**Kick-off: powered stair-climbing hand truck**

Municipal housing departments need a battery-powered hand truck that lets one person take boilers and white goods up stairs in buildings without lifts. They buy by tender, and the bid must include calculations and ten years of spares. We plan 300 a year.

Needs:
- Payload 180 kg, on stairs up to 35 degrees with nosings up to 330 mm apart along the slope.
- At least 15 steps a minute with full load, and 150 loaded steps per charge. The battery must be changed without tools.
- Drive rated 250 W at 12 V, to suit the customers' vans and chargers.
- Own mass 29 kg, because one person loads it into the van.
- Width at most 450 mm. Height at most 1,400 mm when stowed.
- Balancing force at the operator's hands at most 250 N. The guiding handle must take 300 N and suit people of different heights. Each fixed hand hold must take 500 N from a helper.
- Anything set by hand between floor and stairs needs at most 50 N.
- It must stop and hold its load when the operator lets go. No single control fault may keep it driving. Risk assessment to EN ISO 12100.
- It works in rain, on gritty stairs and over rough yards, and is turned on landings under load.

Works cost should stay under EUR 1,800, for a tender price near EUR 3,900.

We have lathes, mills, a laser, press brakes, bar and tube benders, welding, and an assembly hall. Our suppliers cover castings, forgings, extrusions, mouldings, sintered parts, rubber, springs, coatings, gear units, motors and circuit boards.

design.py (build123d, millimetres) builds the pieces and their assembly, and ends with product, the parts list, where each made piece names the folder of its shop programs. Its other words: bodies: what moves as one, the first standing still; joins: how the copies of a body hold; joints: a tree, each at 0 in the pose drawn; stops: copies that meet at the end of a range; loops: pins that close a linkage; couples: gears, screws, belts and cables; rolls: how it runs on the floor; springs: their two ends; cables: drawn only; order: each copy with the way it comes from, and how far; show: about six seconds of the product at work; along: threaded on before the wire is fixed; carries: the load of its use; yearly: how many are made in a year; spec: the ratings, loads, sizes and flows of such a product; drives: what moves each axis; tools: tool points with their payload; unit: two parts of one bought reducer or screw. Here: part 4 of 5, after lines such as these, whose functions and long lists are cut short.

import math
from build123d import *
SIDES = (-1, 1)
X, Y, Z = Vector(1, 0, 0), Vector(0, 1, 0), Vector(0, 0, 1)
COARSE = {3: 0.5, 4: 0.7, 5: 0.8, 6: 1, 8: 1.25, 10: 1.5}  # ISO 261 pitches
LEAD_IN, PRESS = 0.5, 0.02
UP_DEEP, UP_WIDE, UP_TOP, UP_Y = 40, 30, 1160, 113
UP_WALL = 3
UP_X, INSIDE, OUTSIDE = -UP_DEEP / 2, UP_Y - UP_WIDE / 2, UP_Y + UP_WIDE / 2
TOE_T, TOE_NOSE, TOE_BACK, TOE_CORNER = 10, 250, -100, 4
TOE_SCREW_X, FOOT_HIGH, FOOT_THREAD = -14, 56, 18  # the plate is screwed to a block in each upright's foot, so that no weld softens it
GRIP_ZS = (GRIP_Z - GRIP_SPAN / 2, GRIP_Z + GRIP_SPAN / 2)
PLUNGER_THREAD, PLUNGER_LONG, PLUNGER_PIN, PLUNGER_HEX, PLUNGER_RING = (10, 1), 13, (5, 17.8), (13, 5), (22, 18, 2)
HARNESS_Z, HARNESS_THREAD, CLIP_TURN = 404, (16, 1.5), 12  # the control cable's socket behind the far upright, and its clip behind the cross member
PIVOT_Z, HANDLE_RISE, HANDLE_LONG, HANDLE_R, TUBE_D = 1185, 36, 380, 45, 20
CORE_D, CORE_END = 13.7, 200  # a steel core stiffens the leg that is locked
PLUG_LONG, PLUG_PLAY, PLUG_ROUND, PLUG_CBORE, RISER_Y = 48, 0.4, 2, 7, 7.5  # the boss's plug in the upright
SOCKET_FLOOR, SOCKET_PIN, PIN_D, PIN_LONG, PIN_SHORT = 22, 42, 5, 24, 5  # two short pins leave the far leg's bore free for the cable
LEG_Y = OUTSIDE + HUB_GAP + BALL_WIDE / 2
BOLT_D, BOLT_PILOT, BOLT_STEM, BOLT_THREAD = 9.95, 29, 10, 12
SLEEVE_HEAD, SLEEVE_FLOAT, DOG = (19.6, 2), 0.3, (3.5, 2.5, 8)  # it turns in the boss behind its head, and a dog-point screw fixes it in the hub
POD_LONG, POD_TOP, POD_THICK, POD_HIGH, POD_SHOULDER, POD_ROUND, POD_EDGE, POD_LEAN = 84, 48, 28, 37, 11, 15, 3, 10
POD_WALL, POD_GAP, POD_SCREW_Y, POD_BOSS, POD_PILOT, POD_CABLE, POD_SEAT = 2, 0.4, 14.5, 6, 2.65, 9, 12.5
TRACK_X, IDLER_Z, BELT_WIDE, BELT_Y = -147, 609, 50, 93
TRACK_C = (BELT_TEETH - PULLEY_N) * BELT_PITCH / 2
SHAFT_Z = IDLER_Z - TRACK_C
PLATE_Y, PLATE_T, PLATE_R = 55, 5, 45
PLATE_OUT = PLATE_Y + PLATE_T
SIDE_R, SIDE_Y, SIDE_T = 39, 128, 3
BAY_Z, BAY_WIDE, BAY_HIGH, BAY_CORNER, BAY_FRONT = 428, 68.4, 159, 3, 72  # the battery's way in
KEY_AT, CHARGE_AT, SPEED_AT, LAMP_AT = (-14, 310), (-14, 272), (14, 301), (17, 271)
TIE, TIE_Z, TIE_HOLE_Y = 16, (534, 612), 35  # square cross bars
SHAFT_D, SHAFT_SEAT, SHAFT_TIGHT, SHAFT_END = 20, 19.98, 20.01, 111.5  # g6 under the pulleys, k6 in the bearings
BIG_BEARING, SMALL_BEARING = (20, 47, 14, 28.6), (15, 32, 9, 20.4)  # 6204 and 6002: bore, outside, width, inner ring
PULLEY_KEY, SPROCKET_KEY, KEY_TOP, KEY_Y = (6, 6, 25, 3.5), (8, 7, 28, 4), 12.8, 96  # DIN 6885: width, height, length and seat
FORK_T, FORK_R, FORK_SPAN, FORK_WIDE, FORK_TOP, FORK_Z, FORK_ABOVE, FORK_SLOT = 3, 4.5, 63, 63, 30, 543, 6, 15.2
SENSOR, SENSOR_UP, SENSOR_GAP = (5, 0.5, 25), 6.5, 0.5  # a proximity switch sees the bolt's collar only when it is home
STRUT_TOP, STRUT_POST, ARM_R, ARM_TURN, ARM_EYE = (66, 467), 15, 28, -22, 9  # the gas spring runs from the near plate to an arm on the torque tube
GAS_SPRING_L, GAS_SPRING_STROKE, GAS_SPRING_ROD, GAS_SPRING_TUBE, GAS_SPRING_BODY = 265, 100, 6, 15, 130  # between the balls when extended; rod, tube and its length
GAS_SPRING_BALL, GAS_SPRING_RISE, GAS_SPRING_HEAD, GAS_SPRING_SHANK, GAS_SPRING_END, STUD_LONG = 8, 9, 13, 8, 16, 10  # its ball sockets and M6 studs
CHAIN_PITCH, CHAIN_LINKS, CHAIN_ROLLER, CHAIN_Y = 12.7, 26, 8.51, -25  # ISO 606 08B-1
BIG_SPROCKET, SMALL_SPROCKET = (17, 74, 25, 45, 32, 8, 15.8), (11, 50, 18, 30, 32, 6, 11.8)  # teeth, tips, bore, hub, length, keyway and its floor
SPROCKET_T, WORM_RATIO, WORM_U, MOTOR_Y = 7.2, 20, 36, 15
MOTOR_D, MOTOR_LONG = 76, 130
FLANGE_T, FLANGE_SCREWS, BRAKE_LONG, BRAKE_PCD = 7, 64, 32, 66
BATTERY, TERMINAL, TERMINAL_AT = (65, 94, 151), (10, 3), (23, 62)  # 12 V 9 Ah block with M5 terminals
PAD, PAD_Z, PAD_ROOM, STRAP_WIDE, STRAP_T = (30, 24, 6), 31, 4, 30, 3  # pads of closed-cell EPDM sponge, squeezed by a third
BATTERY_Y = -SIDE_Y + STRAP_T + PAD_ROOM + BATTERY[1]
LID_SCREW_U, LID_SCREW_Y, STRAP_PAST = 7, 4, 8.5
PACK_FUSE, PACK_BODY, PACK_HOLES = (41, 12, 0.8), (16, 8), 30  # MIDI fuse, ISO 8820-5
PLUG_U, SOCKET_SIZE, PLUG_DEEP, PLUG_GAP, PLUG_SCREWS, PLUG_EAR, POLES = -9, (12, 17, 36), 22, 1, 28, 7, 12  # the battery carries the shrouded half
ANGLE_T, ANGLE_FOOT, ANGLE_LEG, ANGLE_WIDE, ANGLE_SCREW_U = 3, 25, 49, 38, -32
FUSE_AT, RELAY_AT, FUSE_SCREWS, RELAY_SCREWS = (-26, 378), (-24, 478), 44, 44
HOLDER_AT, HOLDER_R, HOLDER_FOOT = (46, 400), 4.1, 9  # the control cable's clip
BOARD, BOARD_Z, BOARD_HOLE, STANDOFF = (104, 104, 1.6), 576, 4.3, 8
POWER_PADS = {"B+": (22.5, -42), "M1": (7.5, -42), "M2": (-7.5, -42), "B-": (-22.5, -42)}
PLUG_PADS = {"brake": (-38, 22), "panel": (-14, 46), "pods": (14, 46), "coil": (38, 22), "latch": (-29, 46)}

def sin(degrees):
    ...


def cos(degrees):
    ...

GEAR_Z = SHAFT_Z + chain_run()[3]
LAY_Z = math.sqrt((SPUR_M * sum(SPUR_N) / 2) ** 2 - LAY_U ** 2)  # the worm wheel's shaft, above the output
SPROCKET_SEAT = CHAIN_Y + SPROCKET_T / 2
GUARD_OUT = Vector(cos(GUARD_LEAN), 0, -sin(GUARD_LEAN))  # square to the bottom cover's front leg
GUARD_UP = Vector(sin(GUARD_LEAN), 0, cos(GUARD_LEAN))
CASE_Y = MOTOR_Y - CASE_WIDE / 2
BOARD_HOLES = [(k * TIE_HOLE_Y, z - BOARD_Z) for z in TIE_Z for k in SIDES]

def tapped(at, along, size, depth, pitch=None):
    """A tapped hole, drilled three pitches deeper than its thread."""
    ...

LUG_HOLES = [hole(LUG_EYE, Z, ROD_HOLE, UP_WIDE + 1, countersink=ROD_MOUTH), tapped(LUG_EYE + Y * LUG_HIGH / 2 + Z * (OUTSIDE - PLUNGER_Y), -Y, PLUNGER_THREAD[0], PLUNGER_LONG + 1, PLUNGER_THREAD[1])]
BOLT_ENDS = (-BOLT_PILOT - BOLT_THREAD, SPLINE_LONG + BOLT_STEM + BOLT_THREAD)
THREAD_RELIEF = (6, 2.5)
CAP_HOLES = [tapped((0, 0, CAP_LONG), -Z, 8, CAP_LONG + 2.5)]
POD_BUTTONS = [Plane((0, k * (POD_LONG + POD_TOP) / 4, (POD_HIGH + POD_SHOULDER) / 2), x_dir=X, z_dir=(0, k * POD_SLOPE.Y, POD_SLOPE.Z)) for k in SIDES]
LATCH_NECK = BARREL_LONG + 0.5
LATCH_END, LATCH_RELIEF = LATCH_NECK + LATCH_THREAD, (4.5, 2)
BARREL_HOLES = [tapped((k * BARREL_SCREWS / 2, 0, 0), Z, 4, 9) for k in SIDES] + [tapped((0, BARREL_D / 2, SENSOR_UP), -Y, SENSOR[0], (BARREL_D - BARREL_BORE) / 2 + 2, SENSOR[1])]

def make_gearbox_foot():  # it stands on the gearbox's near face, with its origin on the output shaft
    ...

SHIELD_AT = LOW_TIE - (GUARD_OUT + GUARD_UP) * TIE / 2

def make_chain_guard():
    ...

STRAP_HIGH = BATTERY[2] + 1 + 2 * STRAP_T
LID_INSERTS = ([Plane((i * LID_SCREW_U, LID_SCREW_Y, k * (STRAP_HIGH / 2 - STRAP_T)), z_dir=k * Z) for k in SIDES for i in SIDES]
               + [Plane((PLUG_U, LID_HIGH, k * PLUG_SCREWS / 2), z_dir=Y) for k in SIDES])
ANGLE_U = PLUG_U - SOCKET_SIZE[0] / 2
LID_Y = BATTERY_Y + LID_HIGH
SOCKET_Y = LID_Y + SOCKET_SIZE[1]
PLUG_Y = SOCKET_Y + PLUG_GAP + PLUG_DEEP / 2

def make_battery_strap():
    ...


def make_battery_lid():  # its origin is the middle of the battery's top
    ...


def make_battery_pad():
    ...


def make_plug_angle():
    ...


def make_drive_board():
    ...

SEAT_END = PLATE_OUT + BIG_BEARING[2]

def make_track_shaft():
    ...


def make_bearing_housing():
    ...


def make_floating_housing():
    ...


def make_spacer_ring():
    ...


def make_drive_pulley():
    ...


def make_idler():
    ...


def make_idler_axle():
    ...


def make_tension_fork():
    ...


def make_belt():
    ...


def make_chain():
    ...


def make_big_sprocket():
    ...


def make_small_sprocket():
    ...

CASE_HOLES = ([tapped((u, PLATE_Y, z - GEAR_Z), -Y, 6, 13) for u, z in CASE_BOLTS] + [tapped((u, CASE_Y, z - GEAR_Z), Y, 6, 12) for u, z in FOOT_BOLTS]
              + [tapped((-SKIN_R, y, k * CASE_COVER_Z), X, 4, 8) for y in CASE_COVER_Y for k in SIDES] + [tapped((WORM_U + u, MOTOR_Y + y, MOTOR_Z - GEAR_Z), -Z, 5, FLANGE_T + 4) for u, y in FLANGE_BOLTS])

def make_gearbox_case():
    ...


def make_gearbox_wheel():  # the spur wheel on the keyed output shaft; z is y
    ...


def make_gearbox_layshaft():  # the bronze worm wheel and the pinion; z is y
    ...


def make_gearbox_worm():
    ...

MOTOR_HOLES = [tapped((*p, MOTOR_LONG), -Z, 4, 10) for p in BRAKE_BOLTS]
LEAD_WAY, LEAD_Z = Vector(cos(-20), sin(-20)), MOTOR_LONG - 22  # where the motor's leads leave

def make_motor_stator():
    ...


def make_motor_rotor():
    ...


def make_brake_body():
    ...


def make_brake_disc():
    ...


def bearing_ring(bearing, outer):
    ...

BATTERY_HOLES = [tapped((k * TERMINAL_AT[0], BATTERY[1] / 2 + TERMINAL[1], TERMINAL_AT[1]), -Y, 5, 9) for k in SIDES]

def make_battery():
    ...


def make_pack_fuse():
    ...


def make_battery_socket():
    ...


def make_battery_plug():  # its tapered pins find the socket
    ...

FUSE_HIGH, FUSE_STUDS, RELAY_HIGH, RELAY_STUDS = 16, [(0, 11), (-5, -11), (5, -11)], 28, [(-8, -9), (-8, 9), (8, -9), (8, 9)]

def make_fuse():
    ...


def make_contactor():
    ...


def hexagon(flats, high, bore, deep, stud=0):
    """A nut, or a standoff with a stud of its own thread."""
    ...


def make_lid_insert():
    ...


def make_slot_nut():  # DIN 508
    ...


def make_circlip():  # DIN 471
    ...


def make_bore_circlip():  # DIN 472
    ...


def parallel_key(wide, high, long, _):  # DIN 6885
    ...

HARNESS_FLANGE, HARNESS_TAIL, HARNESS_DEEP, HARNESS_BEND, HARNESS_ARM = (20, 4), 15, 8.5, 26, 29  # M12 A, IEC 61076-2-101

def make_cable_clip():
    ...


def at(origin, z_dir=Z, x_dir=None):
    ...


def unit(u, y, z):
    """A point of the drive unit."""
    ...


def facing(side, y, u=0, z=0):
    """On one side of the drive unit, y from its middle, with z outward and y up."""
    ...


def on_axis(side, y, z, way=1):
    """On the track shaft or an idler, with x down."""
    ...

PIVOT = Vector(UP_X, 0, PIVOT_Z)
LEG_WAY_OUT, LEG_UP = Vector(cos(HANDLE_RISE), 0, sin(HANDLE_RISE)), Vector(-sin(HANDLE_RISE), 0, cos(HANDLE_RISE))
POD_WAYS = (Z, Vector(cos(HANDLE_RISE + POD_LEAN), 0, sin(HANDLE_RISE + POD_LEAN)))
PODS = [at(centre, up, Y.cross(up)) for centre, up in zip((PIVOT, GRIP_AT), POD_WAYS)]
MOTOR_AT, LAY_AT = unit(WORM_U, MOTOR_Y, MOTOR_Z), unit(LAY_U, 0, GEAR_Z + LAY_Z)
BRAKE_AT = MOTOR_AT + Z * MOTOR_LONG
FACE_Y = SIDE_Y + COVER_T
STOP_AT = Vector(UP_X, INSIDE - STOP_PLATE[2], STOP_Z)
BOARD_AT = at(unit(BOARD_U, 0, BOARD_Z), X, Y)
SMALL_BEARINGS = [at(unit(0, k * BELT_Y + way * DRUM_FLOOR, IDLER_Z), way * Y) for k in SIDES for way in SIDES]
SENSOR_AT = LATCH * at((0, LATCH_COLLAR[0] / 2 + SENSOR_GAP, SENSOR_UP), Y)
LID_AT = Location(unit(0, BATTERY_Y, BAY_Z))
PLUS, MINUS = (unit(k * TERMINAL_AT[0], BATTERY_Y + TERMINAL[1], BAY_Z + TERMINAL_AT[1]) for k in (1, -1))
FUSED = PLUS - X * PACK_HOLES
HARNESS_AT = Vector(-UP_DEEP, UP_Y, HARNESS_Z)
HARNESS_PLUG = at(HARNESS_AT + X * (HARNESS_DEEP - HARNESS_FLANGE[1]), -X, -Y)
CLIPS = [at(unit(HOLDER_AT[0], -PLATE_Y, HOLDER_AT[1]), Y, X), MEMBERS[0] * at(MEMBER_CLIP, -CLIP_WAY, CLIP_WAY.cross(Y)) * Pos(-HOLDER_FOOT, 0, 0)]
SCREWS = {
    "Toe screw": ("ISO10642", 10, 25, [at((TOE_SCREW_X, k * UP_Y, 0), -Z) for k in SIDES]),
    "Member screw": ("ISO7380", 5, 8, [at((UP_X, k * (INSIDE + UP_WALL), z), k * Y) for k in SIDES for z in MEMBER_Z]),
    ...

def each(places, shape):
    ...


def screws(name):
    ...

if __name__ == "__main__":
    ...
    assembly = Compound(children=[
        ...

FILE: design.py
        *each(CLIPS, make_cable_clip()),  # Cable clip
        at(unit(0, BATTERY_Y + STRAP_PAST, BAY_Z - STRAP_HIGH / 2), Z, -Y) * make_battery_strap(),  # Battery strap-1
        LID_AT * make_battery_lid(),  # Battery lid-1
        *each([LID_AT * seat.location for seat in LID_INSERTS], make_lid_insert()),  # Lid insert
        at(PLUS - X * PACK_HOLES / 2, Y, X) * make_pack_fuse(),  # Pack fuse-1
        at(FUSED + Y * PACK_FUSE[2], Y, X) * hexagon(8, 4.7, 5, 4.7),  # Terminal nut-1
        *each([at(unit(0, STRAP_T - SIDE_Y, BAY_Z + k * PAD_Z), Y, X) for k in SIDES], make_battery_pad()),  # Battery pad
        Location(unit(0, BATTERY_Y - BATTERY[1] / 2, BAY_Z)) * make_battery(),  # Battery-1
        Location(unit(PLUG_U, PLUG_Y, BAY_Z)) * make_battery_plug(),  # Battery plug-1
        Location(unit(PLUG_U, SOCKET_Y, BAY_Z)) * make_battery_socket(),  # Battery socket-1
        at(unit(ANGLE_U - ANGLE_FOOT, PLATE_Y, BAY_Z), -Y, X) * make_plug_angle(),  # Plug angle-1
        at(unit(FUSE_AT[0], PLATE_Y, FUSE_AT[1]), -Y, X) * make_fuse(),  # Fuse-1
        at(unit(RELAY_AT[0], PLATE_Y, RELAY_AT[1]), -Y, X) * make_contactor(),  # Contactor-1
        BOARD_AT * make_drive_board(),  # Drive board-1
        *each([BOARD_AT * Pos(*p, -STANDOFF) for p in BOARD_HOLES], hexagon(7, STANDOFF, 4, 6, 8)),  # Standoff
        at(unit(0, 0, SHAFT_Z), Y, -Z) * make_track_shaft(),  # Track shaft-1
        *each([at(unit(0, k * KEY_Y, SHAFT_Z - SHAFT_D / 2 + PULLEY_KEY[3]), -Z, Y) for k in SIDES], parallel_key(*PULLEY_KEY)),  # Key
        at(unit(0, SPROCKET_SEAT - BIG_SPROCKET[4] / 2, SHAFT_Z - BIG_SPROCKET[2] / 2 + SPROCKET_KEY[3]), -Z, Y) * parallel_key(*SPROCKET_KEY),  # Sprocket key-1
        facing(-1, PLATE_OUT, 0, SHAFT_Z) * make_bearing_housing(),  # Bearing housing-1
        facing(1, PLATE_OUT, 0, SHAFT_Z) * make_floating_housing(),  # Floating housing-1
        on_axis(-1, SEAT_END, SHAFT_Z) * make_bore_circlip(),  # Bore circlip-1
        *each([on_axis(k, PLATE_OUT, SHAFT_Z) for k in SIDES], bearing_ring(BIG_BEARING, True)),  # Shaft bearing outer
        *each([on_axis(k, PLATE_OUT, SHAFT_Z) for k in SIDES], bearing_ring(BIG_BEARING, False)),  # Shaft bearing inner
        *each([on_axis(k, SEAT_END, SHAFT_Z) for k in SIDES], make_spacer_ring()),  # Spacer ring
        *each([on_axis(k, BELT_Y - BELT_WIDE / 2, SHAFT_Z) for k in SIDES], make_drive_pulley()),  # Drive pulley
        *each([on_axis(k, BELT_Y, IDLER_Z) for k in SIDES], make_idler()),  # Idler
        *each([on_axis(k, BELT_Y, IDLER_Z) for k in SIDES], make_idler_axle()),  # Idler axle
        *each(SMALL_BEARINGS, bearing_ring(SMALL_BEARING, True)),  # Idler bearing outer
        *each(SMALL_BEARINGS, bearing_ring(SMALL_BEARING, False)),  # Idler bearing inner
        *each([place * Pos(0, 0, SMALL_BEARING[2]) for place in SMALL_BEARINGS], make_circlip()),  # Circlip
        *each([at(unit(0, k * BELT_Y - FORK_SPAN / 2, IDLER_Z + FORK_ABOVE), Y, -Z) for k in SIDES], make_tension_fork()),  # Tension fork
        *each([facing(k, PLATE_Y, 0, IDLER_Z) for k in SIDES], make_slot_nut()),  # Slot nut
        *each([at(unit(0, k * BELT_Y, SHAFT_Z + TRACK_C / 2), -Y, X) for k in SIDES], make_belt()),  # Belt
        on_axis(-1, -CHAIN_Y, SHAFT_Z) * make_big_sprocket(),  # Big sprocket-1
        on_axis(-1, -CHAIN_Y, GEAR_Z) * make_small_sprocket(),  # Small sprocket-1
        at(unit(0, CHAIN_Y, SHAFT_Z), -Y, Z) * make_chain(),  # Chain-1
        at(unit(SHIELD_AT.X, -TIE_HOLE_Y, SHIELD_AT.Z), -GUARD_OUT, GUARD_UP) * make_chain_guard(),  # Chain guard-1
        Location(unit(0, 0, GEAR_Z)) * make_gearbox_case(),  # Gearbox case-1
        at(unit(0, 0, GEAR_Z), Y, -Z) * make_gearbox_wheel(),  # Gearbox wheel-1
        at(LAY_AT, Y, -Z) * make_gearbox_layshaft(),  # Gearbox layshaft-1
        Location(unit(WORM_U, MOTOR_Y, GEAR_Z + LAY_Z)) * make_gearbox_worm(),  # Gearbox worm-1
        at(unit(0, CASE_Y, GEAR_Z), -Y, X) * make_gearbox_foot(),  # Gearbox foot-1
        Location(MOTOR_AT) * make_motor_stator(),  # Motor stator-1
        Location(MOTOR_AT) * make_motor_rotor(),  # Motor rotor-1
        Location(BRAKE_AT) * make_brake_body(),  # Brake body-1
        Location(BRAKE_AT) * make_brake_disc(),  # Brake disc-1
        *screws("Toe screw"),  # Toe screw
        *screws("Member screw"),  # Member screw
        *screws("Stub screw"),  # Stub screw
        *screws("End screw"),  # End screw
        *screws("Grip screw"),  # Grip screw
        *screws("Boss screw"),  # Boss screw
        *screws("Set screw"),  # Set screw
        *screws("Plate screw"),  # Plate screw
        *screws("Block screw"),  # Block screw
        *screws("Housing screw"),  # Housing screw
        *screws("Tie screw"),  # Tie screw
        *screws("Link screw"),  # Link screw
        *screws("Latch screw"),  # Latch screw
        *screws("Rest screw"),  # Rest screw
        *screws("Gearbox screw"),  # Gearbox screw
        *screws("Foot screw"),  # Foot screw
        *screws("Motor screw"),  # Motor screw
        *screws("Brake screw"),  # Brake screw
        *screws("Jack screw"),  # Jack screw
        *screws("Axle screw"),  # Axle screw
        *screws("Rail screw"),  # Rail screw
        *screws("Liner screw"),  # Liner screw
        *screws("Side screw"),  # Side screw
        *screws("Panel screw"),  # Panel screw
        *screws("Cover screw"),  # Cover screw
        *screws("Hood screw"),  # Hood screw
        *screws("Board screw"),  # Board screw
        *screws("Bridge screw"),  # Bridge screw
        *screws("Bow screw"),  # Bow screw
        *screws("Plug screw"),  # Plug screw
        *screws("Lid screw"),  # Lid screw
        *screws("Terminal screw"),  # Terminal screw
    ])

# ---------------------------------------------------------------- product
def copies(name, *numbers):
    """Copies by their numbers; two numbers give all from the first to the second."""
    return [f"{name}-{n}" for n in (range(numbers[0], numbers[1] + 1) if len(numbers) == 2 else numbers)]


def put(names, way, travel, **more):
    return {"put": [names] if isinstance(names, str) else names, "from": list(way), "travel": travel, **more}


def first(*names):
    return {"put": list(names)}


def group(name, way, travel, *steps):
    return [{"group": name, "steps": list(steps)}, put("@" + name, way, travel)]


def copies_in(steps):
    return [name for step in steps for name in (copies_in(step["steps"]) if "group" in step else step["put"]) if name[0] != "@"]


def nth(side):
    return 1 if side < 0 else 2


def threads(holes):
    return [{"male": False, "d": h["tap"], "pitch": h.get("pitch") or COARSE[h["tap"]], "from": list(h["at"]), "to": list(Vector(h["at"]) + Vector(h["along"]) * h["tap_depth"])} for h in holes if "tap" in h]


def thread(male, d, pitch, start, end):
    return {"male": male, "d": d, "pitch": pitch, "from": list(start), "to": list(end)}


def lead(d, finish, start, end, *points):
    """A cable through points, leaving along start and arriving along end; a point given as (body, point) isn't on the drive unit."""
    bodies, spots = zip(*[p if isinstance(p, tuple) else ("drive unit", p) for p in points])
    ways = [start] + [((b - a).normalized() * (c - b).length + (c - b).normalized() * (b - a).length) for a, b, c in zip(spots, spots[1:], spots[2:])] + [end]
    return {"d": d, "finish": finish, "through": [[body, list(spot), list(Vector(way).normalized())] for body, spot, way in zip(bodies, spots, ways)]}


def on_frame(*points):
    return [("frame", p) for p in points]


def pad(name):
    return (BOARD_AT * Pos(*{**POWER_PADS, **PLUG_PADS}[name], BOARD[2])).position


def in_pod(n, x, y, z):
    return ("frame", "handle")[n], (PODS[n] * Pos(x, y, z)).position


def in_leg(along, y):
    return "handle", PIVOT + LEG_WAY_OUT * along + Y * y


def motor_lead(k):
    foot = MOTOR_AT + LEAD_WAY * (MOTOR_D / 2 + 4) + LEAD_WAY.rotate(Axis.Z, 90) * 5 * k
    end = pad("M1" if k > 0 else "M2")
    return lead(4, "red PVC" if k > 0 else "black PVC", Z, -X, foot + Z * (LEAD_Z + 7), foot + Z * (LEAD_Z + 25), foot + Vector(1.5, -2 * k, LEAD_Z + 46), unit(65, end.Y, 485), unit(50, end.Y, 488), unit(34, end.Y, 493),
                unit(22, end.Y, 512), end + Vector(20, 0, -3), end)


def through_clip(body, clip, way):
    return [(body, (clip * Pos(0, 0, HOLDER_R)).position + Z * way * k * 7) for k in SIDES]


ALU, SHEET, BLACK = "aluminium 6061-T6", "aluminium 5052-H32", "black paint"
MADE = {
    "Toe plate": (ALU, "aluminium"), "Near upright": (ALU, "aluminium"), "Far upright": (ALU, "aluminium"), "Heel": (SHEET, "aluminium"), "Cheek": (ALU, "aluminium"),
    "Near bracket": (ALU, "aluminium"), "Far bracket": (ALU, "aluminium"), "Rod lug": (ALU, "aluminium"), "Cross member": (SHEET, BLACK), "Front strip": ("rubber EPDM", "black rubber"),
    "Side grip": (ALU, BLACK), "Cross rod": ("steel C45", "zinc steel"), "Rod sleeve": (ALU, "aluminium"), "Torque tube": ("structural steel S355", "zinc steel"), "Button plate": (SHEET, "aluminium"),
    "Stub axle": ("steel C45", "zinc steel"), "Lock boss": ("aluminium 7075-T6", "aluminium"), "Cable boss": (ALU, "aluminium"), "Crossbar": (ALU, "aluminium"), "Pivot sleeve": ("phosphor bronze", "bronze"),
    "Lock bush": ("acetal (POM)", "white plastic"), "Lock bolt": ("alloy steel 42CrMo4", "zinc steel"), "Lock spring": ("stainless steel 304", "stainless steel"), "Spring cap": (ALU, "aluminium"),
    "Lock hub": ("aluminium 7075-T6", "aluminium"), "Cable hub": (ALU, "aluminium"), "Handle tube": (ALU, "aluminium"), "Grip sleeve": ("rubber EPDM", "black rubber"), "Pod": ("ABS", "black plastic"), "Pod cap": ("ABS", "black plastic"),
    "Near plate": (ALU, "aluminium"), "Far plate": (ALU, "aluminium"), "Track block": (ALU, "aluminium"), "Tie bar": (ALU, "aluminium"), "Bridge": (ALU, "aluminium"), "Side plate": (ALU, "aluminium"),
    "Slider": ("HDPE", "black plastic"), "Hood": (SHEET, "aluminium"), "Back cover": (SHEET, BLACK), "Bow handle": ("stainless steel 304", "stainless steel"), "Battery door": (SHEET, "aluminium"),
    "Switch panel": (SHEET, "aluminium"), "Far cover": (SHEET, "aluminium"), "Battery strap": (SHEET, "aluminium"), "Battery pad": ("foam", "black foam"), "Plug angle": (SHEET, "aluminium"),
    "Drive board": ("FR4", "green plastic"), "Track shaft": ("steel C45", "zinc steel"), "Bearing housing": (ALU, "aluminium"), "Spacer ring": ("stainless steel 304", "stainless steel"),
    "Drive pulley": (ALU, "aluminium"), "Idler": (ALU, "aluminium"), "Idler axle": ("stainless steel 303", "stainless steel"), "Tension fork": ("structural steel S355", "zinc steel"),
    "Chain guard": (SHEET, BLACK), "Bottom cover": (SHEET, BLACK), "Track rail": (ALU, "aluminium"), "Track liner": (SHEET, "aluminium"), "Foot block": (ALU, "aluminium"),
    "Handle core": ("alloy steel 42CrMo4", "zinc steel"), "Upper link": (ALU, "aluminium"), "Lower link": ("structural steel S355", "zinc steel"), "Latch link": (ALU, "aluminium"),
    "Link bush": ("stainless steel 303", "stainless steel"), "Latch bolt": ("stainless steel 303", "stainless steel"), "Latch barrel": (ALU, "aluminium"),
    "Blind lug": (ALU, "aluminium"), "Strut arm": ("structural steel S355", "zinc steel"), "Floating housing": (ALU, "aluminium"), "Guide shoe": ("PA12", "black plastic"), "Battery lid": ("PA12", "black plastic"),
    "Gearbox foot": (ALU, "aluminium"),
}
pieces = {name: {"folder": name.lower().replace(" ", "_"), "material": material, "finish": finish} for name, (material, finish) in MADE.items()}
pieces["Spring cap"]["threads"] = threads(CAP_HOLES)
pieces["Rod lug"]["threads"] = threads(LUG_HOLES)
pieces["Far upright"]["threads"] = threads([tapped((-UP_DEEP / 2, 0, HARNESS_Z - TOE_T), X, HARNESS_THREAD[0], UP_WALL, HARNESS_THREAD[1])])
pieces["Latch barrel"]["threads"] = threads(BARREL_HOLES)
pieces["Lock bolt"]["threads"] = [thread(True, 8, COARSE[8], Z * tip, Z * (tip - way * (BOLT_THREAD - THREAD_RELIEF[1]))) for tip, way in zip(BOLT_ENDS, SIDES)]
pieces["Latch bolt"]["threads"] = [thread(True, 6, COARSE[6], Z * LATCH_END, Z * (LATCH_NECK + LATCH_RELIEF[1]))]
pieces.update({name: {"bought": f"{norm} M{d}x{long}", "finish": "blackened steel" if name in ("Stub screw", "Member screw") else "zinc steel"} for name, (norm, d, long, _) in SCREWS.items()})


def bought(name, material, finish, grams, tapped_holes=None, **more):
    return {"bought": name, "material": material, "finish": finish, "grams": grams, **({"threads": tapped_holes} if tapped_holes else {}), **more}


WHEEL, GEARBOX = "pneumatic wheel 200 x 65, block tread, plastic rim, ball bearings, bore 20, 125 kg", "two-stage gearbox 90:1, worm 20:1 and hardened spur gears 54:12, 60 N m rated, 120 N m peak, sealed and greased, keyed shaft 18"
MOTOR, BRAKE = "brushed permanent-magnet DC motor 12 V 250 W, 2850 rpm, 0.84 N m, 27 A", "spring-applied brake 2 N m, 12 V 15 W, bore 10, 76 x 32"
CONNECTOR, STRUT = "drawer connector, 2 poles, keyed, 75 A", "gas spring 6/15, stroke 100, length 265, 200 N, ball sockets"
pieces.update({
    "Tyre": bought(WHEEL, "rubber", "black rubber", 620), "Wheel rim": bought(WHEEL, "PP", "black plastic", 310), "Wheel bearings": bought(WHEEL, "bearing steel", "steel", 100),
    "Belt": bought("stair-climber timing belt T10 with K8 guide rib, 50 wide, 1190 long, 18 cleats, neoprene with heavy glass cord and nylon-faced teeth, cord and teeth rated 3600 N", "rubber", "black rubber", 865),
    "Gearbox case": bought(GEARBOX, "aluminium", "dark grey paint", 1300, threads(CASE_HOLES)), "Gearbox wheel": bought(GEARBOX, "steel", "steel", 620),
    "Gearbox layshaft": bought(GEARBOX, "bronze", "bronze", 260), "Gearbox worm": bought(GEARBOX, "steel", "steel", 90),
    **{f"Gas spring {end} stud": bought(STRUT, "zinc steel", "zinc steel", 6, [thread(True, 6, 1, X * x, X * x - Z * STUD_LONG)]) for end, x in (("tube", 0), ("rod", GAS_SPRING_L))},
    "Gas spring tube": bought(STRUT, "mild steel S235", "black paint", 70), "Gas spring rod": bought(STRUT, "steel C35", "chrome", 36),
    "Strut post": bought("hexagon standoff M6 x 15, male and female", "steel", "zinc steel", 10, [thread(True, 6, 1, Z * 0, Z * -STUD_LONG), thread(False, 6, 1, Z * STRUT_POST, Z * (STRUT_POST - STUD_LONG - 1))]),
    "Tube bush": bought("flanged plain bush 16 x 18 x 12, flange 24, plastic", "filled pa6 with solid lubricant", "dark grey plastic", 1.22),
    "Latch sensor": bought("inductive proximity switch M5 x 0.5, range 1.5, NPN, normally open, 10 to 30 V, IP67", "stainless steel", "stainless steel", 4, [thread(True, *SENSOR[:2], Z * 0, Z * SENSOR[2])]),
    "Sensor nut": {"bought": "ISO4035 M5x0.5"}, "Terminal nut": {"bought": "ISO4032 M5"}, "Lid insert": {"bought": "INSERT M3x6"},
    **{name: bought(f"low head cap screw DIN 7984 M{d} x {long}", "steel", "zinc steel", grams, [thread(True, d, COARSE[d], Z * 0, Z * -long)])
       for name, grams in (("Rail screw", 2.8), ("Rest screw", 3.5)) for _, d, long, _ in [SCREWS[name]]},
    "Motor stator": bought(MOTOR, "steel", "zinc steel", 1650, threads(MOTOR_HOLES)), "Motor rotor": bought(MOTOR, "steel", "copper", 1050),
    "Brake body": bought(BRAKE, "steel", "zinc steel", 600), "Brake disc": bought(BRAKE, "steel", "black plastic", 55),
    "Chain": bought("roller chain 08B-1, simplex, 26 pitches", "steel", "blackened steel", 230),
    **{name: bought(f"sprocket 08B-1, {s[0]} teeth, bore {s[2]}, keyway {s[5]}", "steel C45", "blackened steel", grams, [thread(False, 5, COARSE[5], (0, s[3] / 2, s[4] / 2), (0, s[2] / 2, s[4] / 2))])
       for name, s, grams in (("Big sprocket", BIG_SPROCKET, 365), ("Small sprocket", SMALL_SPROCKET, 135))},
    "Shaft bearing outer": {"bought": "BEARING 6204"}, "Shaft bearing inner": {"bought": "BEARING 6204"}, "Idler bearing outer": {"bought": "BEARING 6002"}, "Idler bearing inner": {"bought": "BEARING 6002"},
    "Key": bought("parallel key DIN 6885 A 6 x 6 x 25", "steel C45", "steel", 7), "Circlip": bought("external circlip DIN 471 15 x 1", "spring steel", "blackened steel", 0.8, flexible=True),
    "Sprocket key": bought("parallel key DIN 6885 A 8 x 7 x 28", "steel C45", "steel", 11.5), "Bore circlip": bought("bore circlip DIN 472 47 x 1.75, groove 49.5 x 1.85", "spring steel", "blackened steel", 6.5, flexible=True),
    "Rod plunger": bought("index plunger M10 x 1 with pull ring, pin 5, stroke 5", "stainless steel", "stainless steel", 17, [thread(True, *PLUNGER_THREAD, Z * 0, Z * -PLUNGER_LONG)]), "Short pin": bought("spring pin ISO 8752 5 x 5", "spring steel", "stainless steel", 0.5),
    "End washer": bought("large washer ISO 7093 M8", "steel", "zinc steel", 6), "Spring pin": bought("spring pin ISO 8752 5 x 24", "spring steel", "stainless steel", 2.3),
    "Foot pin": bought("spring pin ISO 8752 8 x 40", "spring steel", "stainless steel", 8.9), "Keeper pin": bought("spring pin ISO 8752 3 x 20", "spring steel", "stainless steel", 0.7),
    "Dog screw": bought("self-locking set screw with dog point and nylon patch, ISO 4028 M5 x 8", "stainless steel", "stainless steel", 0.9, [thread(True, 5, 0.8, Z * DOG[2], Z * DOG[1])]),
    "Clinch nut": {"bought": "CLINCH M4"}, "Plug nut": {"bought": "CLINCH M3"}, "Pod screw": {"bought": "TAPPING 2.9x32", "finish": "blackened steel"},
    "Slot nut": bought("T-slot nut DIN 508 M6 x 8", "steel", "blackened steel", 9, [thread(False, 6, 1, Z * 4, Z * -6)]),
    **{name: bought(f"hex flange bolt M{d} x {long}, class 8.8, zinc plated, DIN 6921", "steel", "zinc steel", grams, [thread(True, d, COARSE[d], Z * -max(long - 18, 0), Z * -long)])
       for name, grams in (("Gearbox screw", 8.2), ("Foot screw", 16.6)) for _, d, long, _ in [SCREWS[name]]},
    "Standoff": bought("hexagon standoff M4 x 8, male and female", "brass", "nickel", 3, [thread(True, 4, 0.7, Z * 0, Z * -8), thread(False, 4, 0.7, Z * STANDOFF, Z * (STANDOFF - 6))]),
    "Thumb screw": bought("knurled thumb screw DIN 653 M4 x 16", "stainless steel", "stainless steel", 7, [thread(True, 4, 0.7, Z * 0, Z * -16)]),
    "Lock knob": bought("ball knob DIN 319, 32, M8", "bakelite", "black plastic", 24, [thread(False, 8, 1.25, Z * 0, Z * 15)]),
    "Latch knob": bought("ball knob DIN 319, 25, M6", "aluminium", "aluminium", 20, [thread(False, 6, 1, Z * 0, Z * 11)]),
    "Link nut": bought("self-locking flange nut DIN 6926 M6", "steel", "zinc steel", 4, [thread(False, 6, 1, Z * 0, Z * 8)]),
    "Harness socket": bought("screw-in panel socket M12 A with 12 flying leads, thread M16 x 1.5, 30 V, 1.5 A", "brass, nickel plated", "nickel", 21,
                             [thread(True, *HARNESS_THREAD, Z * 0, Z * -HARNESS_TAIL), thread(False, 12, 1, Z * HARNESS_FLANGE[1], Z * (HARNESS_FLANGE[1] - HARNESS_DEEP - LEAD_IN))]),
    "Harness plug": bought("circular cable plug M12 A, 12 pins, angled, moulded on, 30 V, 1.5 A", "TPU", "black plastic", 20, [thread(True, 12, 1, Z * 0, Z * HARNESS_DEEP)]),
    "Grommet": bought("rubber grommet 16 x 11 x 5", "rubber", "black rubber", 1.5),
    "Cable clip": bought("hinged clip with snap catch for a cable of 5.2, M4", "PA6", "black plastic", 0.6),
    "Battery": bought("sealed high-rate lead-acid battery 12 V 9 Ah, M5 terminals, 151 x 65 x 94", "ABS", "black plastic", 2650, threads(BATTERY_HOLES)),
    "Pack fuse": bought("bolt-down MIDI fuse 50 A, 32 V", "copper", "red plastic", 4),
    "Battery plug": bought(CONNECTOR + ", plug", "PBT-GF30 V0", "grey plastic", 22), "Battery socket": bought(CONNECTOR + ", socket", "PBT-GF30 V0", "grey plastic", 18),
    "Fuse": bought("sealed two-way fuse holder with blade fuses 40 A and 5 A, 32 V", "PA6-GF30 V0", "black plastic", 40), "Contactor": bought("sealed power relay (contactor) 70 A, coil 12 V 2 W with diode", "PBT-GF30 V0", "black plastic", 50),
    "Key switch": bought("key switch 12 mm, 24 V 2 A", "zinc", "chrome", 22, [thread(True, 12, 1, Z * 0, Z * -12)]),
    "Charge socket": bought("charging socket 12 mm, 2 poles, 24 V 5 A", "PA6", "black plastic", 8, [thread(True, 12, 1, Z * 0, Z * -12)]),
    "Panel nut": bought("panel nut M12 x 1", "brass", "nickel", 1.5, [thread(False, 12, 1, Z * 0, Z * 2.5)]),
    "Speed rocker": bought("snap-in rocker switch 36 x 20, 24 V 6 A", "PA6", "black plastic", 10), "Direction rocker": bought("sealed snap-in rocker switch 21 x 15, on-off-on, IP67, 24 V 6 A", "PA6", "dark grey plastic", 4),
    "Run button": bought("sealed snap-in push button switch 12 mm, momentary, two poles, IP67, 24 V 2 A", "PA6", "grey plastic", 5),
    "Pod stop": bought("sealed snap-in stop button switch 12 mm, low head, latching, normally closed, IP67, 24 V 2 A", "PA6", "red plastic", 5),
    "Stop button": bought("sealed snap-in stop button switch 12 mm, latching, normally closed, IP67, 24 V 2 A", "PA6", "black plastic", 5),
    "Battery lamp": bought("snap-in LED lamp 8 mm, 12 V 0.12 W", "PC", "black plastic", 2),
})


def plate_steps(side):
    """An inner plate with its blocks and its jack screw."""
    n, out = nth(side), side * Y
    return [first("Near plate-1" if side < 0 else "Far plate-1"),
            put(f"Track block-{3 * n}", out, 20), put(f"Jack screw-{n}", -Z, 40), put(copies("Track block", 3 * n - 2, 3 * n - 1), out, 20), put(copies("Block screw", 6 * n - 5, 6 * n), -out, 25)]


def bearing_steps(side):
    """Housing and bearing go on from outside, the near ones when the chassis is closed; the press bears on the inner ring."""
    n, out = nth(side), side * Y
    housing, rings = "Bearing housing-1" if side < 0 else "Floating housing-1", [f"Shaft bearing outer-{n}", f"Shaft bearing inner-{n}"]
    return [*group(f"bearing {n}", out, 60, first(housing), put(rings, out, 25), *[put("Bore circlip-1", out, 10)] * (side < 0)), put(copies("Housing screw", 4 * n - 3, 4 * n), out, 30)]


def track_steps(side):
    """Pulley, idler, rail, shoe, belt and side plate of one side."""
    n, out = nth(side), side * Y
    idler = [first(f"Idler-{n}"), put([f"Idler bearing outer-{2 * n - 1}", f"Idler bearing inner-{2 * n - 1}"], -Y, 15), put(f"Idler axle-{n}", Y, 70),
             put([f"Idler bearing outer-{2 * n}", f"Idler bearing inner-{2 * n}"], Y, 25), put(f"Circlip-{2 * n - 1}", -Y, 15), put(f"Circlip-{2 * n}", Y, 15)]
    return [put(f"Spacer ring-{n}", out, 45), put(f"Key-{n}", -Z, 10), put(f"Drive pulley-{n}", out, 50), put(f"End washer-{n}", out, 15), put(f"End screw-{n}", out, 25),
            put(f"Tension fork-{n}", out, 70), *group(f"idler {n}", Z, 60, *idler), put(f"Slot nut-{n}", -out, 10), put(f"Axle screw-{n}", out, 80),
            *group(f"rail {n}", -X, 20, first(f"Track rail-{n}"), put(f"Slider-{n}", Z, 385)), put(copies("Rail screw", 6 * n - 5, 6 * n), -X, 20),
            put(f"Guide shoe-{n}", out, 70), put(copies("Rail screw", 11 + 2 * n, 12 + 2 * n), X, 20),
            {"put": [f"Belt-{n}"], "in_place": "wound"},  # endless: it is slipped on from the side with the idler let down
            *group(f"side plate {n}", out, 20, first(f"Side plate-{n}"), put(copies("Clinch nut", 2 * n - 1, 2 * n), -out, 8)), put(copies("Side screw", 4 * n - 3, 4 * n), out, 20)]


def pod_steps(n):
    up, turn = POD_WAYS[n - 1], PODS[n - 1]
    buttons = [put(f"{name}-{n}", Plane(turn * b.location).z_dir, 20) for name, b in zip(("Run button", "Pod stop"), POD_BUTTONS)]
    return [*group(f"pod {n}", up, 30, first(f"Pod-{n}"), put(f"Direction rocker-{n}", up, 22), *buttons), put(f"Pod cap-{n}", -up, 20), put(copies("Pod screw", 2 * n - 1, 2 * n), -up, 40)]


DRIVE_UNIT = [
    *plate_steps(1),
    *group("plug", -Y, 20, first("Plug angle-1"), put(copies("Plug nut", 1, 2), -X, 30), put("Battery plug-1", X, 15), put(copies("Plug screw", 3, 4), X, 18)), put(["Fuse-1", "Contactor-1"], -Y, 20), put(copies("Cover screw", 13, 18), -Y, 15),
    *group("gearmotor", -Y, 30, first("Gearbox case-1", "Gearbox wheel-1", "Gearbox layshaft-1", "Gearbox worm-1"), put(["Motor stator-1", "Motor rotor-1"], Z, 30), put(copies("Motor screw", 1, 4), Z, 150),
           put(["Brake body-1", "Brake disc-1"], Z, 30), put(copies("Brake screw", 1, 3), Z, 45), put("Small sprocket-1", -Y, 35), put("Set screw-4", X, 12)),
    put(copies("Gearbox screw", 1, 4), Y, 25),
    *group("shaft", -Y, 70, first("Track shaft-1"), put("Sprocket key-1", -Z, 10), put("Big sprocket-1", -Y, 95), put("Set screw-3", X, 20)), *bearing_steps(1),
    {"put": ["Chain-1"], "in_place": "wound"},  # laid round both sprockets and closed by its connecting link
    *group("board", -Y, 20, first(*copies("Tie bar", 1, 2)), put(copies("Standoff", 1, 4), X, 15), put("Drive board-1", X, 10), put(copies("Board screw", 1, 4), X, 12)),
    *group("guard", -Y, 130, first("Tie bar-3"), put("Chain guard-1", -GUARD_OUT, 15), put("Cover screw-19", -GUARD_OUT, 100)), put("Bridge-1", -Y, 20), put(copies("Tie screw", 5, 8), Y, 25), put("Gearbox foot-1", -Y, 20),
    *group("near side", -Y, 70, *plate_steps(-1), put("Grommet-1", -Y, 15), put("Cable clip-1", Y, 10), put("Cover screw-20", Y, 15),
           put("Latch bolt-1", Y, 15), put("Lock spring-2", Y, 50), put("Latch barrel-1", Y, 50), put(copies("Latch screw", 1, 2), -Y, 15), put("Latch knob-1", Y, 15),
           put("Latch sensor-1", Plane(SENSOR_AT).z_dir, 12), put("Sensor nut-1", Plane(SENSOR_AT).z_dir, 20), put("Rest screw-1", -Y, 12), put("Strut post-1", Y, 15)),
    put(copies("Tie screw", 1, 4), -Y, 25), put(copies("Foot screw", 1, 4), -Y, 60), put("Jack screw-3", Z, 34), *bearing_steps(-1),
    *group("lower links", X, 60, first("Torque tube-1"), put("Strut arm-1", -Y, 30), put("Lower link-1", -Y, 10), put("Lower link-2", Y, 10), put("Tube bush-1", -Y, 15), put("Tube bush-2", Y, 15)),
    put("Latch link-1", -Y, 10), put("Upper link-1", Y, 10),
    *[put(copies(name, 2 * nth(k) - 1, 2 * nth(k)), k * Y, 25) for k in SIDES for name in ("Link bush", "Link screw")], put("Link nut-1", Y, 10), put("Link nut-2", -Y, 10),
    {"put": [f"Gas spring {part}-1" for part in ("tube stud", "tube", "rod", "rod stud")], "path": [list(Y * (STUD_LONG + 0.2)), list(X * 70)]},  # the studs are screwed in, and the sockets snapped on
    put("Track liner-1", X, 15), put(copies("Liner screw", 1, 4), X, 15), *track_steps(-1), *track_steps(1),
    *group("panel", -Y, 35, first("Switch panel-1"), put(["Key switch-1", "Charge socket-1", "Speed rocker-1", "Battery lamp-1"], -Y, 28), put(copies("Panel nut", 1, 2), Y, 28)),
    put(copies("Panel screw", 1, 2) + copies("Cover screw", 1, 2), -Y, 22), put("Far cover-1", Y, 15), put(copies("Panel screw", 3, 5) + copies("Cover screw", 3, 4), Y, 22),
    put("Bottom cover-1", -Z, 170), put("Back cover-1", -X, 15), put(copies("Cover screw", 5, 10), -X, 15), put(copies("Cover screw", 11, 12), GUARD_OUT, 15),
    *group("hood", Z, 170, first("Hood-1"), put(copies("Clinch nut", 5, 6), -X, 8), put("Bow handle-1", Z, 15), put(copies("Bow screw", 1, 2), -Z, 15)),
    put(copies("Hood screw", 1, 2), -X, 15), put(copies("Bridge screw", 1, 2), X, 30)]
BATTERY_PACK = [
    *group("battery", -Y, 150, first("Battery door-1"), put("Bow handle-2", -Y, 15), put("Battery strap-1", Y, 15), put(copies("Bow screw", 3, 4), Y, 15), put(copies("Battery pad", 1, 2), X, 40),
           *group("block", Y, 110, first("Battery-1"), *group("fuse", Y, 15, first("Pack fuse-1"), put("Terminal screw-3", -Y, 12), put("Terminal nut-1", Y, 12)), put(copies("Terminal screw", 1, 2), Y, 12)),
           *group("lid", Y, 40, first("Battery lid-1"), put(copies("Lid insert", 1, 2), -Z, 12), put(copies("Lid insert", 3, 4), Z, 12), put(copies("Lid insert", 5, 6), Y, 12),
                  put("Battery socket-1", Y, 15), put(copies("Plug screw", 1, 2), Y, 20)),
           put(copies("Lid screw", 1, 2), -Z, 12), put(copies("Lid screw", 3, 4), Z, 12)),
    put(copies("Thumb screw", 1, 2), -Y, 22)]

ORDER = [
    first("Heel-1"), put("Near upright-1", -Y, 20), put("Far upright-1", Y, 20), put("Cheek-1", -Y, 20), put("Cheek-2", Y, 20),
    put(["Near bracket-1", "Far bracket-1"], -X, 70), put(copies("Blind lug", 1, 2) + copies("Rod lug", 1, 2), -X, 20), put(copies("Rod sleeve", 1, 2), Y, 20), put(copies("Rod sleeve", 3, 4), -Y, 20),
    put(copies("Foot block", 1, 2), -Z, FOOT_HIGH + 10), put(copies("Foot pin", 1, 4), X, UP_DEEP + 10), put("Toe plate-1", -Z, 20), put(copies("Toe screw", 1, 2), -Z, 30),
    put(copies("Cross member", 1, 2), X, 50), put(copies("Member screw", 1, 2), -Y, 40), put(copies("Member screw", 3, 4), Y, 40),
    put("Stub axle-1", -Y, 15), put("Stub screw-1", Y, 30), put("Stub axle-2", Y, 15), put("Stub screw-2", -Y, 30), put("Harness socket-1", -X, 20), put("Cable clip-2", -X, 15), put("Cover screw-21", Plane(CLIPS[1]).z_dir, 15),
    *group("drive unit", -X, 160, *DRIVE_UNIT),
    put(copies("Cross rod", 1, 2), Y, 270), put(copies("Rod plunger", 1, 2), Z, 25), put("Harness plug-1", -X, 9),
    *[step for k in SIDES for step in (put([f"{name}-{nth(k)}" for name in ("Tyre", "Wheel rim", "Wheel bearings")], k * Y, 75), put(f"End washer-{2 + nth(k)}", k * Y, 15), put(f"End screw-{2 + nth(k)}", k * Y, 25))],
    *group("stop", -Y, 25, first("Button plate-1"), put("Stop button-1", -Y, 20)), put(copies("Plate screw", 1, 2), -Y, 12),
    *group("pivot", Z, 70, first("Crossbar-1"), put("Grip sleeve-1", -Y, 85), put("Grip sleeve-2", Y, 85),
           *group("lock", -Y, 65, first("Lock bolt-1"), put("Lock bush-1", Y, 50), put("Lock spring-1", Y, 35), put("Spring cap-1", Y, 30)),
           put("Lock boss-1", -Y, 85), *group("cable boss", Y, 25, first("Cable boss-1"), put("Pivot sleeve-1", -Y, 60)), put(copies("Set screw", 1, 2), -X, 15)),
    put(copies("Side grip", 1, 2), -X, 20), put(copies("Grip screw", 1, 2) + copies("Boss screw", 1, 2), X, 55), put(copies("Front strip", 1, 2), X, 15),
    put("Lock hub-1", -Y, 50), put(copies("Keeper pin", 1, 2), LEG_UP, 30), put("Lock knob-1", -Y, 20), put("Cable hub-1", Y, 30), put("Dog screw-1", -LEG_WAY_OUT, 15),
    *group("handle", LEG_WAY_OUT, 50, first("Handle tube-1"), {"put": copies("Grip sleeve", 3, 4), "along": "Handle tube-1"}, put("Handle core-1", -LEG_WAY_OUT, CORE_END)), put(["Spring pin-1", "Short pin-2"], LEG_UP, 30), put("Short pin-1", -LEG_UP, 10),
    *pod_steps(1), *pod_steps(2), *BATTERY_PACK]

UPRIGHTS = ("Near upright-1", "Far upright-1")
JOINS = (  # the frame and the lower links are TIG welded in jigs
    [[name, up, "weld"] for n, up, bracket, ear in zip((1, 2), UPRIGHTS, ("Near bracket-1", "Far bracket-1"), ("Blind lug", "Rod lug")) for name in (f"Cheek-{n}", bracket, "Heel-1", *copies(ear, 1, 2))]
    + [[sleeve, ear, "weld"] for sleeve, ear in zip(copies("Rod sleeve", 1, 4), copies("Blind lug", 1, 2) + copies("Rod lug", 1, 2))]
    + [[f"Front strip-{n}", up, "glue"] for n, up in zip((1, 2), UPRIGHTS)] + [["Handle core-1", "Handle tube-1", "glue"]]
    + [[name, "Torque tube-1", "weld"] for name in ("Strut arm-1", *copies("Lower link", 1, 2))] + [[name, "Torque tube-1", "press"] for name in copies("Tube bush", 1, 2)]
    + [[name, "Battery strap-1", "glue"] for name in copies("Battery pad", 1, 2)] + [[name, "Battery lid-1", "press"] for name in copies("Lid insert", 1, 6)]  # the inserts are pressed in hot
    + [["Shaft bearing outer-1", "Bearing housing-1", "press"], ["Bore circlip-1", "Bearing housing-1", "snap"]] + [[f"Shaft bearing inner-{n}", "Track shaft-1", "press"] for n in (1, 2)]
    + [[f"Idler bearing outer-{n}", f"Idler-{(n + 1) // 2}", "press"] for n in range(1, 5)] + [[f"Circlip-{n}", f"Idler axle-{(n + 1) // 2}", "snap"] for n in range(1, 5)]
    + [[f"Clinch nut-{n + 1}", name, "press"] for n, name in enumerate(["Side plate-1"] * 2 + ["Side plate-2"] * 2 + ["Hood-1"] * 2)]  # clinched: the sheet flows into the nut's groove
    + [[name, "Plug angle-1", "press"] for name in copies("Plug nut", 1, 2)]  # clinched likewise
    + [[name, "Lock hub-1", "press"] for name in ("Spring pin-1", *copies("Keeper pin", 1, 2))] + [[name, "Cable hub-1", "press"] for name in copies("Short pin", 1, 2)]
    + [[f"Foot pin-{n + 1}", name, "press"] for n in range(4) for name in (UPRIGHTS[n // 2], f"Foot block-{n // 2 + 1}")]  # spring pins are drawn as fitted: they are 0.5 larger when free
    + [[f"Grip sleeve-{n}", "Crossbar-1" if n < 3 else "Handle tube-1", "press"] for n in range(1, 5)]
    + [[f"{name}-{n}", f"Pod-{n}", "snap"] for name in ("Run button", "Pod stop", "Direction rocker") for n in (1, 2)]
    + [["Stop button-1", "Button plate-1", "snap"], ["Speed rocker-1", "Switch panel-1", "snap"], ["Battery lamp-1", "Switch panel-1", "snap"]])

# Supply: battery 12 V 9 Ah > fuse 50 A on its plus terminal > drawer connector > fuse 40 A > contactor 70 A > board (B+, B-); 27 A rated, limited to 45 A, on leads of 6 mm2 with ring terminals.
# Logic, 12 V 0.2 A: fuse 5 A > key switch > the board's fuse of 0.5 A. It feeds the 5 V regulator (controller, current amplifier, inputs), and charges the bridge's capacitors through 150 ohms before the contactor closes.
# Motor: the board's bridge (M1, M2), which senses its current.
# Brake, 12 V 1.25 A, behind the contactor and the board's fuse of 3 A: a low-side switch releases it while the bridge drives.
# Latch sensor, 12 V 10 mA, on the logic supply: its own cable and input. The bridge drives only while the bolt is home.
# Stop circuit, 12 V 0.2 A: key switch > the upright's stop > both pods' stops > the second pole of either run button > contactor's coil.
# A stop, or lifting the thumb, cuts motor and brake without the controller, and drains the brake's switch through a diode.
# The controller reads the coil's voltage and the run buttons' first poles. It drives only while both are on, and after both have been off, so that a stuck or bridged contact is found at the next start.
# Speed rocker, and lamp (12 V, a low-side switch): the panel cable. Charging socket, 3 A: the 5 A fuse, and minus.
# Pods: each has its own RUN, UP and DOWN inputs, and its rocker counts only while its own run button is held. The grey control cable, 9 cores, plugs into the far upright; 7 cores go on to the upper pod.
# The frame's harness is drawn in with loose crimped contacts, which then go on to the switches' tabs. Rubber boots cover the studs of fuse and contactor, and a braided sleeve the cable in the handle's pivot
FUSE_IN, FUSE_OUT, FUSE_SMALL = (unit(FUSE_AT[0] + u, PLATE_Y - FUSE_HIGH - 6, FUSE_AT[1] + z) for u, z in FUSE_STUDS)
RELAY_IN, COIL_A, COIL_B, RELAY_OUT = (unit(RELAY_AT[0] + u, PLATE_Y - RELAY_HIGH - 6, RELAY_AT[1] + z) for u, z in RELAY_STUDS)
KEY_END, CHARGE_END, SPEED_END, LAMP_END = (unit(u, deep - FACE_Y, z) for (u, z), deep in ((KEY_AT, 22), (CHARGE_AT, 20), (SPEED_AT, 16), (LAMP_AT, 16)))
PLUG_TOP, PLUG_FOOT, RISER = BAY_Z + SOCKET_SIZE[2] / 2, BAY_Z - SOCKET_SIZE[2] / 2, Vector(UP_X, UP_Y - RISER_Y, PIVOT_Z)
TERMINAL_Z = POD_HIGH - 16
RED, DARK, GREY = "red PVC", "black PVC", "grey PVC"
CABLES = [
    lead(4, RED, -Z, (-1, 1.5, -1.5), FUSED + Vector(0, 2, -4), unit(-4, BATTERY_Y + 5, BAY_Z + 36), unit(-1.5, BATTERY_Y + 5, BAY_Z + 17), unit(PLUG_U + 2.3, LID_Y, BAY_Z)),
    lead(4, DARK, -Z, (1, 1.5, -1.5), MINUS + Vector(0, 1, -4), unit(-20, BATTERY_Y + 5, BAY_Z + 36), unit(-16.5, BATTERY_Y + 5, BAY_Z + 17), unit(PLUG_U - 2.3, LID_Y, BAY_Z)),
    lead(4, RED, -Z, Y, unit(PLUG_U, PLUG_Y - 7, PLUG_FOOT), unit(-15, 14, 393), FUSE_IN),
    lead(4, RED, -Y, Y, FUSE_OUT, unit(-31, 12, 372), unit(-31, 0, 400), unit(-32, -2, 445), RELAY_IN),
    lead(4, RED, -Y, -X, RELAY_OUT, unit(-8, 2, 494), unit(11, 5, 510), unit(5, 21, 528), pad("B+")),
    lead(4, DARK, Z, -X, unit(PLUG_U, PLUG_Y - 7, PLUG_TOP), unit(-9, -3, 477), unit(9, -6, 507), unit(2, -20, 530), pad("B-")),
    motor_lead(-1), motor_lead(1),
    lead(3, DARK, Z, -X, BRAKE_AT + Vector(-14, -16, BRAKE_LONG), unit(19, -9, 500), unit(14, -26, 530), unit(10, -36, 575), pad("brake")),
    lead(3, DARK, Plane(SENSOR_AT).z_dir, -X, (SENSOR_AT * Pos(0, 0, SENSOR[2])).position, unit(78, -46, 494), unit(59, -43, 486), unit(41, -41, 489), unit(36, -39, 503), unit(28, -33, 535), unit(12, -29, 595), pad("latch")),
    lead(2, RED, -Y, -X, COIL_A, unit(-28, 10, 498), unit(-14, 22, 513), unit(2, 36, 535), unit(4, 38, 580), pad("coil")),
    lead(2, DARK, -Y, -X, COIL_B, unit(-11, 10, 480), unit(-6, 22, 508), unit(5, 35, 535), unit(7, 36, 580), pad("coil") + Z * 2.5),
    lead(4, DARK, X, -Y, pad("panel"), unit(10, -14, 600), unit(12, -14, 545), unit(-8, -10, 518), unit(-33, -7, 490), unit(-37, -7, 420), unit(-30, -8, 352), unit(-14, -27, 329), unit(0, -50, 324), unit(0, -66, 324), KEY_END),
    lead(2.5, RED, -Y, -Y, FUSE_SMALL, unit(-21, 5, 352), unit(-14, -26, 326), unit(-2.5, -50, 320), unit(-2.5, -66, 320), unit(-8, -84, 295), CHARGE_END + X * 2),
    lead(2.5, DARK, -Z, -Y, unit(PLUG_U + 3.5, PLUG_Y - 9, PLUG_FOOT), unit(-11, -2, 358), unit(-9, -26, 331), unit(2.5, -50, 320), unit(2.5, -66, 320), unit(-6, -84, 292), CHARGE_END - X * 2),
    lead(2, RED, Y, -Y, CHARGE_END, (CHARGE_END + KEY_END) / 2 + Y * 15, KEY_END),
    *[lead(1.5, colour, Y, -Y, KEY_END + X * k, (KEY_END + end) / 2 + Y * 15 + X * k, end + X * k) for end in (SPEED_END, LAMP_END) for k, colour in ((-1.5, RED), (1.5, DARK))],
    lead(5.2, GREY, X, Y, pad("pods"), unit(14, 14, 600), unit(22, -10, 556), unit(33, -42, 526), unit(38, -48, 498), unit(42, -50, 455), *through_clip("drive unit", CLIPS[0], -1),
         unit(47, -50, 368), unit(67, -26, 345), *on_frame(unit(101, 41, 315), unit(124, 45, 340)), *through_clip("frame", CLIPS[1], 1),
         *on_frame(unit(114, 50, 401), unit(95, 62, 409), (HARNESS_PLUG * Pos(HARNESS_ARM, 0, HARNESS_BEND)).position)),
    lead(4.5, GREY, X + Z, Z, *on_frame(HARNESS_AT + X * HARNESS_TAIL, Vector(UP_X + 3, UP_Y + 1, HARNESS_Z + 22), Vector(UP_X + 2, UP_Y + 3, HARNESS_Z + 60), Vector(UP_X, UP_Y + 3, GRIP_ZS[0]), STOP_AT + Vector(0, 16.3, -3))),
    lead(4, GREY, Z, Z, *on_frame(STOP_AT + Vector(0, 16.1, 3), RISER - Z * 90, RISER - Z * 75, RISER - Z * 30, RISER - Z * 11, RISER + Vector(0, -14, 3), RISER + Vector(-3, -45, 0)),
         in_pod(0, -4.2, 22, -2), in_pod(0, -4, 13, -2), in_pod(0, -1.5, 0, 11), in_pod(0, -1.5, 0, TERMINAL_Z)),
    lead(3.8, GREY, -Z, POD_WAYS[1], in_pod(0, 2.3, 0, TERMINAL_Z), in_pod(0, 2.3, 0, 11), in_pod(0, 4, 13, -2), in_pod(0, 4, 22, -2), *on_frame(RISER + Vector(3.5, -20, 1), RISER + Vector(2, 12, 0)), in_leg(-1.5, OUTSIDE - 2), in_leg(-1, OUTSIDE + 7),
         in_leg(4, LEG_Y), in_leg(13, LEG_Y + 2.5), in_leg(SOCKET_PIN - 12, LEG_Y + 3), in_leg(SOCKET_PIN + 20, LEG_Y), in_leg(HANDLE_LONG - HANDLE_R - 30, LEG_Y),
         *[in_leg(HANDLE_LONG - HANDLE_R + HANDLE_R * sin(a), LEG_Y - HANDLE_R + HANDLE_R * cos(a)) for a in (0, 30, 60, 90)], in_pod(1, 2, 60, 0), in_pod(1, 3.7, 22, -1.5), in_pod(1, 3.7, 13, -1.5), in_pod(1, 1.5, 0, 11), in_pod(1, 1.5, 0, TERMINAL_Z)),
    *[lead(1.2, colour, k * Y, k * Y, in_pod(n, 2 * i, k * 6.4, TERMINAL_Z + 2), in_pod(n, 4.6 * i, k * POD_SCREW_Y, TERMINAL_Z), in_pod(n, 2.5 * i, k * 21.5, TERMINAL_Z - 3.2))
      for n in (0, 1) for k in SIDES for i, colour in ((1, RED), (-1, DARK))],
]


def hinge(name, moves, origin, axis=Y, on="frame", **more):
    return {"name": name, "type": "hinge", "on": on, "moves": moves, "at": list(origin), "axis": list(axis), **more}
